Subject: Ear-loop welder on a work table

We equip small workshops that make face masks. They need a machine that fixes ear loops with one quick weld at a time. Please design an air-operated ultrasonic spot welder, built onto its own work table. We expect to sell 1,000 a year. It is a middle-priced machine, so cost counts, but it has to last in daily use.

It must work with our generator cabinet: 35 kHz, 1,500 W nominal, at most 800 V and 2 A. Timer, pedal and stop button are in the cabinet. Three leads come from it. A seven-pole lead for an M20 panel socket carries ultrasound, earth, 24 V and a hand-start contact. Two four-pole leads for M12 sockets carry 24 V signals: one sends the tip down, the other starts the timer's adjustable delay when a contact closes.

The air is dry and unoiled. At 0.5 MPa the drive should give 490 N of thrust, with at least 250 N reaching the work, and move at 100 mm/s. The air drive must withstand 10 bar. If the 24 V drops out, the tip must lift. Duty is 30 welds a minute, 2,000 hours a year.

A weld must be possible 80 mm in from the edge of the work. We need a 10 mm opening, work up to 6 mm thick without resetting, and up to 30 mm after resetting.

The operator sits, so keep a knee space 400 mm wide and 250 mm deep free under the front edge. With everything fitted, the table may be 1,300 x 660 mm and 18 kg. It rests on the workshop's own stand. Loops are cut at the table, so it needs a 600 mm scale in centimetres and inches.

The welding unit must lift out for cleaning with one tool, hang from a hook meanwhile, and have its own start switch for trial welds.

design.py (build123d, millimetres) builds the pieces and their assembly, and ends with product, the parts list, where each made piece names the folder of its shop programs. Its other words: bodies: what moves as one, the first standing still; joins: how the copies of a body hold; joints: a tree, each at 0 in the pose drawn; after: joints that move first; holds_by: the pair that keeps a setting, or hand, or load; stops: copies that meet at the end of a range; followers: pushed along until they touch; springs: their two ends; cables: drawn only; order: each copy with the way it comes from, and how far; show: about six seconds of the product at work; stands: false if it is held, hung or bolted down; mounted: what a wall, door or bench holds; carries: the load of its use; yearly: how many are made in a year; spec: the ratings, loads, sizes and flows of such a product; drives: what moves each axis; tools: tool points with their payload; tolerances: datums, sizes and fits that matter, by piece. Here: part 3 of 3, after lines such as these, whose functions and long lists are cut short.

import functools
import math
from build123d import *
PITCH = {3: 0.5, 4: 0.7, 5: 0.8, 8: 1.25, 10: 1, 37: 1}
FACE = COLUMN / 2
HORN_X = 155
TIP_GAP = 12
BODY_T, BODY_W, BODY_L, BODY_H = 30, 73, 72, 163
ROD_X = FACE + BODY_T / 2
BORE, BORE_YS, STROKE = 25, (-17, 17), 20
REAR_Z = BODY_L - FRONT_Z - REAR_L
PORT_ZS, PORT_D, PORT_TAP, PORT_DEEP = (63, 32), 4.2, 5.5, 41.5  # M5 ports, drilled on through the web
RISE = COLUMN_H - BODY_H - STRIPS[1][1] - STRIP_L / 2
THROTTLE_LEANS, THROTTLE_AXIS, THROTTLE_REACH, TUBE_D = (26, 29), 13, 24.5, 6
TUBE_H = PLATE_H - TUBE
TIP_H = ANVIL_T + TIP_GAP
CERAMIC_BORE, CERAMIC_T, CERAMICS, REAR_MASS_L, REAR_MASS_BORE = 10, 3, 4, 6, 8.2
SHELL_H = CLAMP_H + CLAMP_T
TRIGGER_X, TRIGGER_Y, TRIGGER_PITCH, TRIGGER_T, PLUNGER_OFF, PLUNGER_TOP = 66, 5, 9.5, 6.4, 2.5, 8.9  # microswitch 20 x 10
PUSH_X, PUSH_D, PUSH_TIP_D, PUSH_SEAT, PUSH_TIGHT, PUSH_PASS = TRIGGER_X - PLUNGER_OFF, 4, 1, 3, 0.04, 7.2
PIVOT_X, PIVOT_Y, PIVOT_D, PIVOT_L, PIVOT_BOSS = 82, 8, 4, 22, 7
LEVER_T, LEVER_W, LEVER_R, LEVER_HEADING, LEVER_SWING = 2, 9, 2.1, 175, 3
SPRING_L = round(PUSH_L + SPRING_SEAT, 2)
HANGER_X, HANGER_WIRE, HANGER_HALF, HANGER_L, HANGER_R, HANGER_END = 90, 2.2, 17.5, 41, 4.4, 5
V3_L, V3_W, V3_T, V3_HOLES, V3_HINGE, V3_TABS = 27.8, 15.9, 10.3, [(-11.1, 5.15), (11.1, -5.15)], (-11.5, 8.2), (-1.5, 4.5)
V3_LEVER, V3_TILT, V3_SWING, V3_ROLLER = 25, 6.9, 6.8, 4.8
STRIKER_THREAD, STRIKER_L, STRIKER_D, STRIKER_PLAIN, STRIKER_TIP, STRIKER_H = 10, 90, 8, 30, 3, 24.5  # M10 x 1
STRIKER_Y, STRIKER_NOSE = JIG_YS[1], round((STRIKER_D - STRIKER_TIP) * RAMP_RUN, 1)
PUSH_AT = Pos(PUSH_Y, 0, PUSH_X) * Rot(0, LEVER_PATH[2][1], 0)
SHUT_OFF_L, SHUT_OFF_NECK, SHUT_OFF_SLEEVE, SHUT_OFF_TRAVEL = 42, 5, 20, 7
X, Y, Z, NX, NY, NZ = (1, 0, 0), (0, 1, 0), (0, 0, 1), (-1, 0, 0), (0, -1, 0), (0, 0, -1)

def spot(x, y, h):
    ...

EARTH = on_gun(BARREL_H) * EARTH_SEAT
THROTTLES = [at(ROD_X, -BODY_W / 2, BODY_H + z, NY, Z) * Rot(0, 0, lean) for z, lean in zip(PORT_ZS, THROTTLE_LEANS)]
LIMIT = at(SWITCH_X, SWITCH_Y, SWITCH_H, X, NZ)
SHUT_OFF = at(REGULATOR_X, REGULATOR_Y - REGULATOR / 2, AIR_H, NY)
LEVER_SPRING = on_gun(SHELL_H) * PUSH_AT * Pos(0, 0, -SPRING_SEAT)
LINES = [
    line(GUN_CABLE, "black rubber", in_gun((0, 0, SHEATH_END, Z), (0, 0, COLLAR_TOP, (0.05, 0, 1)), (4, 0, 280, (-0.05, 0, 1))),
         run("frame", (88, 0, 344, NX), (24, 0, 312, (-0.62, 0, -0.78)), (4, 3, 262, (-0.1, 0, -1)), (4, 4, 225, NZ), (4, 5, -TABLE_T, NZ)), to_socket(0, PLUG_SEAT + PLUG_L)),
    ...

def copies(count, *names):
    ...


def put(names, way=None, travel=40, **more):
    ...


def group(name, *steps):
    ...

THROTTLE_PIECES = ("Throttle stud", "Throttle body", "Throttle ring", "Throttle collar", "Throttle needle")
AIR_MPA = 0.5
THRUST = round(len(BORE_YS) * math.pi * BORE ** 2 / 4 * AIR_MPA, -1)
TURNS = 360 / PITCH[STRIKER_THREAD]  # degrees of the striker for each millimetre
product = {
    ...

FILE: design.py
    "joints": [
        {"name": "height", "type": "slide", "on": "frame", "moves": "cylinder", "at": spot(FACE, 0, BODY_H + BODY_L / 2), "axis": Z, "range": [-TIP_GAP, RISE],
         "holds_by": ["Cylinder body-1", "Column-1"]},
        # As set, the anvil ends the stroke; the cylinder runs out fully once it is set higher.
        {"name": "stroke", "type": "slide", "on": "cylinder", "moves": "head", "at": spot(ROD_X, BORE_YS[0], BODY_H), "axis": NZ, "range": [0, STROKE],
         "after": {"height": STROKE - TIP_GAP}},
        {"name": "striker", "type": "screw", "on": "head", "moves": "striker", "at": spot(ROD_X, STRIKER_Y, TUBE_H), "axis": NZ, "pitch": PITCH[STRIKER_THREAD],
         "range": [-TIP_GAP * TURNS, RISE * TURNS], "after": {"height": RISE, "lock": -TIP_GAP * TURNS}, "holds_by": ["Striker lock nut-1", "Striker-1"]},
        {"name": "lock", "type": "screw", "on": "striker", "moves": "lock nut", "at": spot(ROD_X, STRIKER_Y, TUBE_H), "axis": Z, "pitch": PITCH[STRIKER_THREAD],
         "range": [-TIP_GAP * TURNS, RISE * TURNS], "after": {"height": RISE, "striker": RISE * TURNS}},
        {"name": "limit", "type": "hinge", "on": "frame", "moves": "limit lever", "at": list((LIMIT * Pos(*V3_HINGE)).position), "axis": NX, "range": [0, V3_SWING]},
        {"name": "air", "type": "slide", "on": "frame", "moves": "air sleeve", "at": list(SHUT_OFF.position), "axis": NY, "range": [0, SHUT_OFF_TRAVEL]},
        {"name": "trigger", "type": "hinge", "on": "head", "moves": "trigger", "at": spot(HORN_X + PIVOT_Y, 0, SHELL_H + PIVOT_X), "axis": Y, "range": [0, LEVER_SWING]},
        {"name": "plunger", "type": "slide", "on": "head", "moves": "plunger", "at": spot(HORN_X + TRIGGER_Y + PLUNGER_TOP, 0, SHELL_H + PUSH_X), "axis": NX, "range": [0, 1]},
        # The gun cable stands in the hanger's way from about 88 on; the range runs from housing to housing
        {"name": "hanger", "type": "hinge", "on": "head", "moves": "hanger", "at": spot(HORN_X, 0, SHELL_H + HANGER_X), "axis": Y, "range": [-48, 235],
         "holds_by": ["Hanger-1", "Front shell-1"]},
    ],
    "stops": [
        {"joint": "height", "at": RISE, "between": ["Cylinder body-1", "Column cap-1"]},
        {"joint": "height", "at": -TIP_GAP, "between": ["Horn-1", "Anvil-1"]},
        {"joint": "stroke", "at": 0, "between": ["Stop pad-1", "Stop screw-1"]},
        {"joint": "stroke", "at": STROKE, "between": ["Piston-1", "Bumper-1"]},
    ],
    "followers": [
        {"joint": "limit", "between": ["Limit switch lever-1", "Striker-1"], "toward": -1},
        {"joint": "plunger", "between": ["Trigger switch plunger-1", "Push pin-1"], "toward": -1},
    ],
    "springs": [{"copy": "Lever spring-1", "from": ["head", list(LEVER_SPRING.position)], "to": ["trigger", list((LEVER_SPRING * Pos(0, 0, SPRING_L)).position)]}],
    # Both pistons drive; they push with THRUST, of which the guides' friction leaves 300 to 400 N at the tip, and pull with 290 N
    "drives": [{"joint": "stroke", "by": ["Cylinder body-1", "Piston-1"], "rated": THRUST, "peak": THRUST, "speed": 100, "brake": False}],
    "tools": [{"on": "Horn-1", "at": spot(HORN_X, 0, TIP_H), "payload_kg": 1}],
    "joins": [
        ["Column cap-1", "Column-1", "press"], ["Stop pad-1", "End plate-1", "press"], ["Push pin-1", "Trigger lever-1", "press"],
        *[[f"Dowel-{k + 1}", seat, "press"] for k, seat in enumerate(2 * ["End plate-1"] + 2 * ["Gun clamp-1"])],
        ["Barrel liner-1", "Barrel-1", "glue"],
        ["Barrel-1", "Gun clamp-1", "clamp"],  # with the screw eased the gun turns and lifts out
        ["Cable bush-1", "Cable collar-1", "press"], ["Column grommet-1", "Column-1", "press"],  # squeezed rubber with a lip behind the wall
        *[join for k in (1, 2) for join in (
            [f"Rod bush-{k}", f"Front cover-{k}", "press"], [f"Bumper-{k}", f"Front cover-{k}", "press"], [f"Bumper-{k + 2}", f"Rear cover-{k}", "press"],
            [f"Piston-{k}", f"Piston rod-{k}", "glue"],  # anaerobic sealant locks the thread and shuts it to air
            [f"Receptacle-{k}", "Limit switch-1", "press"])],  # a sprung push-on contact
    ],
    # The generator cabinet (220 V, 10 A, 1500 W nominal, with fuses, timer, pedal and latching stop button) plugs into the three sockets; no mains comes past it.
    # Ultrasound, 35 kHz, to 800 V and 2 A, from its output transformer: gun socket, gun plug, gun cable, red core to electrodes 1 and 3, black core to 2 and 4.
    # The stack's body is the earthed pole: the green core earths the barrel, and a green link the stack and horn.
    # 24 V DC, 0.3 A: valve coil (3 W) from the timer's output, by signal socket 2 and the valve cable; fan (0.7 W) by two cores of the gun cable.
    # Timer inputs, 24 V, 10 mA: limit switch by signal socket 1 and the switch cable; trigger switch by two cores of the gun cable.
    # The limit switch closes early in the stroke and stays closed; the timer lets the force build for 0.3 s, then welds, holds and raises the head.
    # Air: the shop's line goes into the shut-off valve, which vents the machine when shut; at 0.5 MPa the valve feeds the lower port with its coil off, the upper with it on.
    # The stop button cuts ultrasound and coil; the valve springs back and the head rises.
    "cables": LINES,
    # The air carries no oil: the washed bores and all seals get a film of lithium pneumatic grease that suits NBR.
    # Rod screws, head screws and the horn's end of the stud get thread lock.
    # The cores are led through the barrel and soldered to the open stack, which then passes ring and liner with them.
    # The gun is tested with its plug on; the plug drops through cap, column and table before the tubes go in.
    "order": [
        put("Table top-1"), put("Column-1", Z), put("Column grommet-1", NY, 10), put(copies(4, "Column washer"), NZ), put(copies(4, "Column bolt"), NZ, 50),
        put("Anvil-1", Z), put(copies(4, "Anvil screw"), Z, 45), put(copies(4, "Anvil washer"), NZ), put(copies(4, "Anvil nut"), NZ),
        *[step for k in (1, 2) for step in (
            group(f"front cover {k}", put(f"Front cover-{k}"), put(f"Wiper seal-{k}", Z, 15), put(f"Rod bush-{k}", NZ), put(f"Bumper-{k}", Z), put(f"Cover O-ring-{k}", Z, 10)),
            group(f"rear cover {k}", put(f"Rear cover-{k}"), put(f"Bumper-{k + 2}", NZ), put(f"Cover O-ring-{k + 2}", Z, 10)),
            group(f"piston {k}", put(f"Piston rod-{k}"), put(f"Piston-{k}", Z), put(f"Piston seal-{k}", Z, 15), put(f"Wear ring-{k}", NX, 30)))],
        group("end plate", put("End plate-1"), put("Stop pad-1", Z), put(copies(2, "Dowel"), Z)),
        group("striker", put("Striker-1"), put("Striker lock nut-1", Z)),
        group("cylinder", put("Cylinder body-1"),
              *[step for k in (1, 2) for step in (
                  put(f"@front cover {k}", NZ), put(f"Circlip-{k}", NZ, 10), put(f"@piston {k}", Z, 90), put(f"@rear cover {k}", Z), put(f"Circlip-{k + 2}", Z, 10),
                  put([f"{name}-{k}" for name in THROTTLE_PIECES], NY))],
              put("Stop nut-1", NZ), put("Stop screw-1", NZ), put("@end plate", NZ), put(copies(2, "Rod screw"), NZ),
              put("Head bracket-1", NZ), put(copies(2, "Head screw"), NZ, 75), put("@striker", NZ),
              put(copies(4, "Cylinder screw"), X), put(copies(3, "Slot nut"), NX, 10)),
        put("@cylinder", Z, 240), put("Column cap-1", Z),
        group("limit switch", put("Switch bracket-1"), put(["Limit switch-1", "Limit switch lever-1"], X), put(copies(2, "Limit switch screw"), X),
              put(copies(2, "Toothed lock washer"), NX, 10), put(copies(2, "Limit switch nut"), NX, 10), put(copies(2, "Receptacle"), NZ, 15)),
        put("@limit switch", NY, 60), put(copies(2, "Switch bracket washer"), NY), put(copies(2, "Switch bracket screw"), NY),
        group("clamp", put("Gun clamp-1"), put(["Dowel-3", "Dowel-4"], NX)),
        put("@clamp", X), put(copies(2, "Ear bolt"), X), *[put(f"Ear nut-{k}", path=[[-15, 0, 0], [0, side * 30, 0]]) for k, side in ((1, -1), (2, 1))],
        group("horn", put("Horn-1"), put("Horn stud-1", Z)),
        group("stack", put("Front mass-1"), put("Insulating sleeve-1", Z),
              *[put(f"{name}-{k + 1}", Z) for k in range(CERAMICS) for name in ("Ceramic ring", "Electrode")],
              put("Rear mass-1", Z), put("Stack bolt-1", Z), put("@horn", NZ)),
        group("barrel", put("Barrel-1"), put("Flange ring-2", NZ, 45), put("Barrel liner-1", Z), put("@stack", NZ, 75),
              put("Flange ring-1", NZ, 125), put("Spacer-1", NZ, 125), put("Nose cap-1", NZ, 110),
              *[put(name, Plane(EARTH).z_dir, 10) for name in ("Toothed lock washer-3", "Earth lug-1", "Spring washer-1", "Earth screw-1")]),
        group("collar", put("Cable collar-1"), put("Cable bush-1", Z), put("Cable tie-1", in_place="tied")),
        group("lever", put("Trigger lever-1"), put("Push pin-1", -Plane(PUSH_AT).z_dir, 5), put("Lever spring-1", -Plane(PUSH_AT).z_dir, 10),
              put(["Trigger switch-1", "Trigger switch plunger-1"], NX, 10)),
        group("gun", put("Rear shell-1"), put("@barrel", NY, 50), put("@collar", NY), put("Fan-1", NY),
              put("Lever pin-1", NY), put("@lever", NY), put("Front shell-1", NY), put(copies(2, "Shell screw"), NY), put("Hanger-1", Z)),
        put("@gun", Z, 135), put("Clamp screw-1", Y, 60),
        group("valve", put(["Solenoid valve-1", "Solenoid valve coil-1"]), put(copies(2, "Push-in fitting"), Y), put("Push-in fitting-3", NY), put(copies(2, "Silencer"), NY)),
        group("air", put("Valve bracket-1"), put("@valve", X), put(copies(2, "Valve screw"), X), put(copies(2, "Valve nut"), NX, 10)),
        group("regulator", put("Filter regulator-1"), put("Push-in fitting-4", Y)),
        group("supply", put("Regulator bracket-1"), put("@regulator", X), put(copies(2, "Regulator screw"), X), put(copies(2, "Regulator nut"), NX, 10),
              put(["Shut-off valve-1", "Shut-off sleeve-1"], NY), put("Push-in fitting-5", NY)),
        group("sockets", put("Socket bracket-1"), put(["Gun socket-1", *copies(2, "Signal socket")], Y), put(["Gun socket nut-1", *copies(2, "Signal socket nut")], NY)),
        put("@air", NZ, 20), put("@supply", NZ, 20), put("@sockets", NZ, 20), put(copies(2, "Tube clip"), NZ), put(copies(8, "Table screw"), NZ), put("Gun plug-1", NY, 15),
    ],
    "show": [
        {"move": {"stroke": TIP_GAP}, "seconds": 0.5}, {"move": {"stroke": TIP_GAP}, "seconds": 0.6}, {"move": {"stroke": 0}, "seconds": 0.5},
        *[{"move": {"height": h, "striker": h * TURNS, "lock": h * TURNS}, "seconds": 0.9} for h in (RISE, STROKE - TIP_GAP)],
        {"move": {"stroke": STROKE}, "seconds": 0.6}, {"move": {"trigger": LEVER_SWING}, "seconds": 0.4}, {"move": {"trigger": 0}, "seconds": 0.4},
        {"move": {"stroke": 0}, "seconds": 0.6}, {"move": {"height": 0, "striker": 0, "lock": 0}, "seconds": 0.6},
    ],
    "carries": [{"on": ["Anvil-1"], "newtons": THRUST}],
    "stands": False,
    "mounted": ["Table top-1"],  # it is screwed to the workshop's table stand
    "spec": {
        "grams": 15000,  # an estimate: 4 kg for column, head and anvil, the rest for the table top and what hangs under it
        "watts": 1500,  # the generator's nominal rating
        "loads": [{"on": "Horn-1", "newtons": THRUST, "way": Z, "at": spot(HORN_X, 0, TIP_H)}, {"in": "Cylinder body-1", "bar": 10}],
        "flows": [{"of": "air", "bar": 10 * AIR_MPA, "in": list((place * Pos(10, 0, THROTTLE_AXIS)).position), "out": spot(ROD_X + 12.2, BORE_YS[1], BODY_H + z), "bore": 1.5}
                  for place, z in zip(THROTTLES, (REAR_Z - 0.4, PORT_ZS[1]))],
    },
}
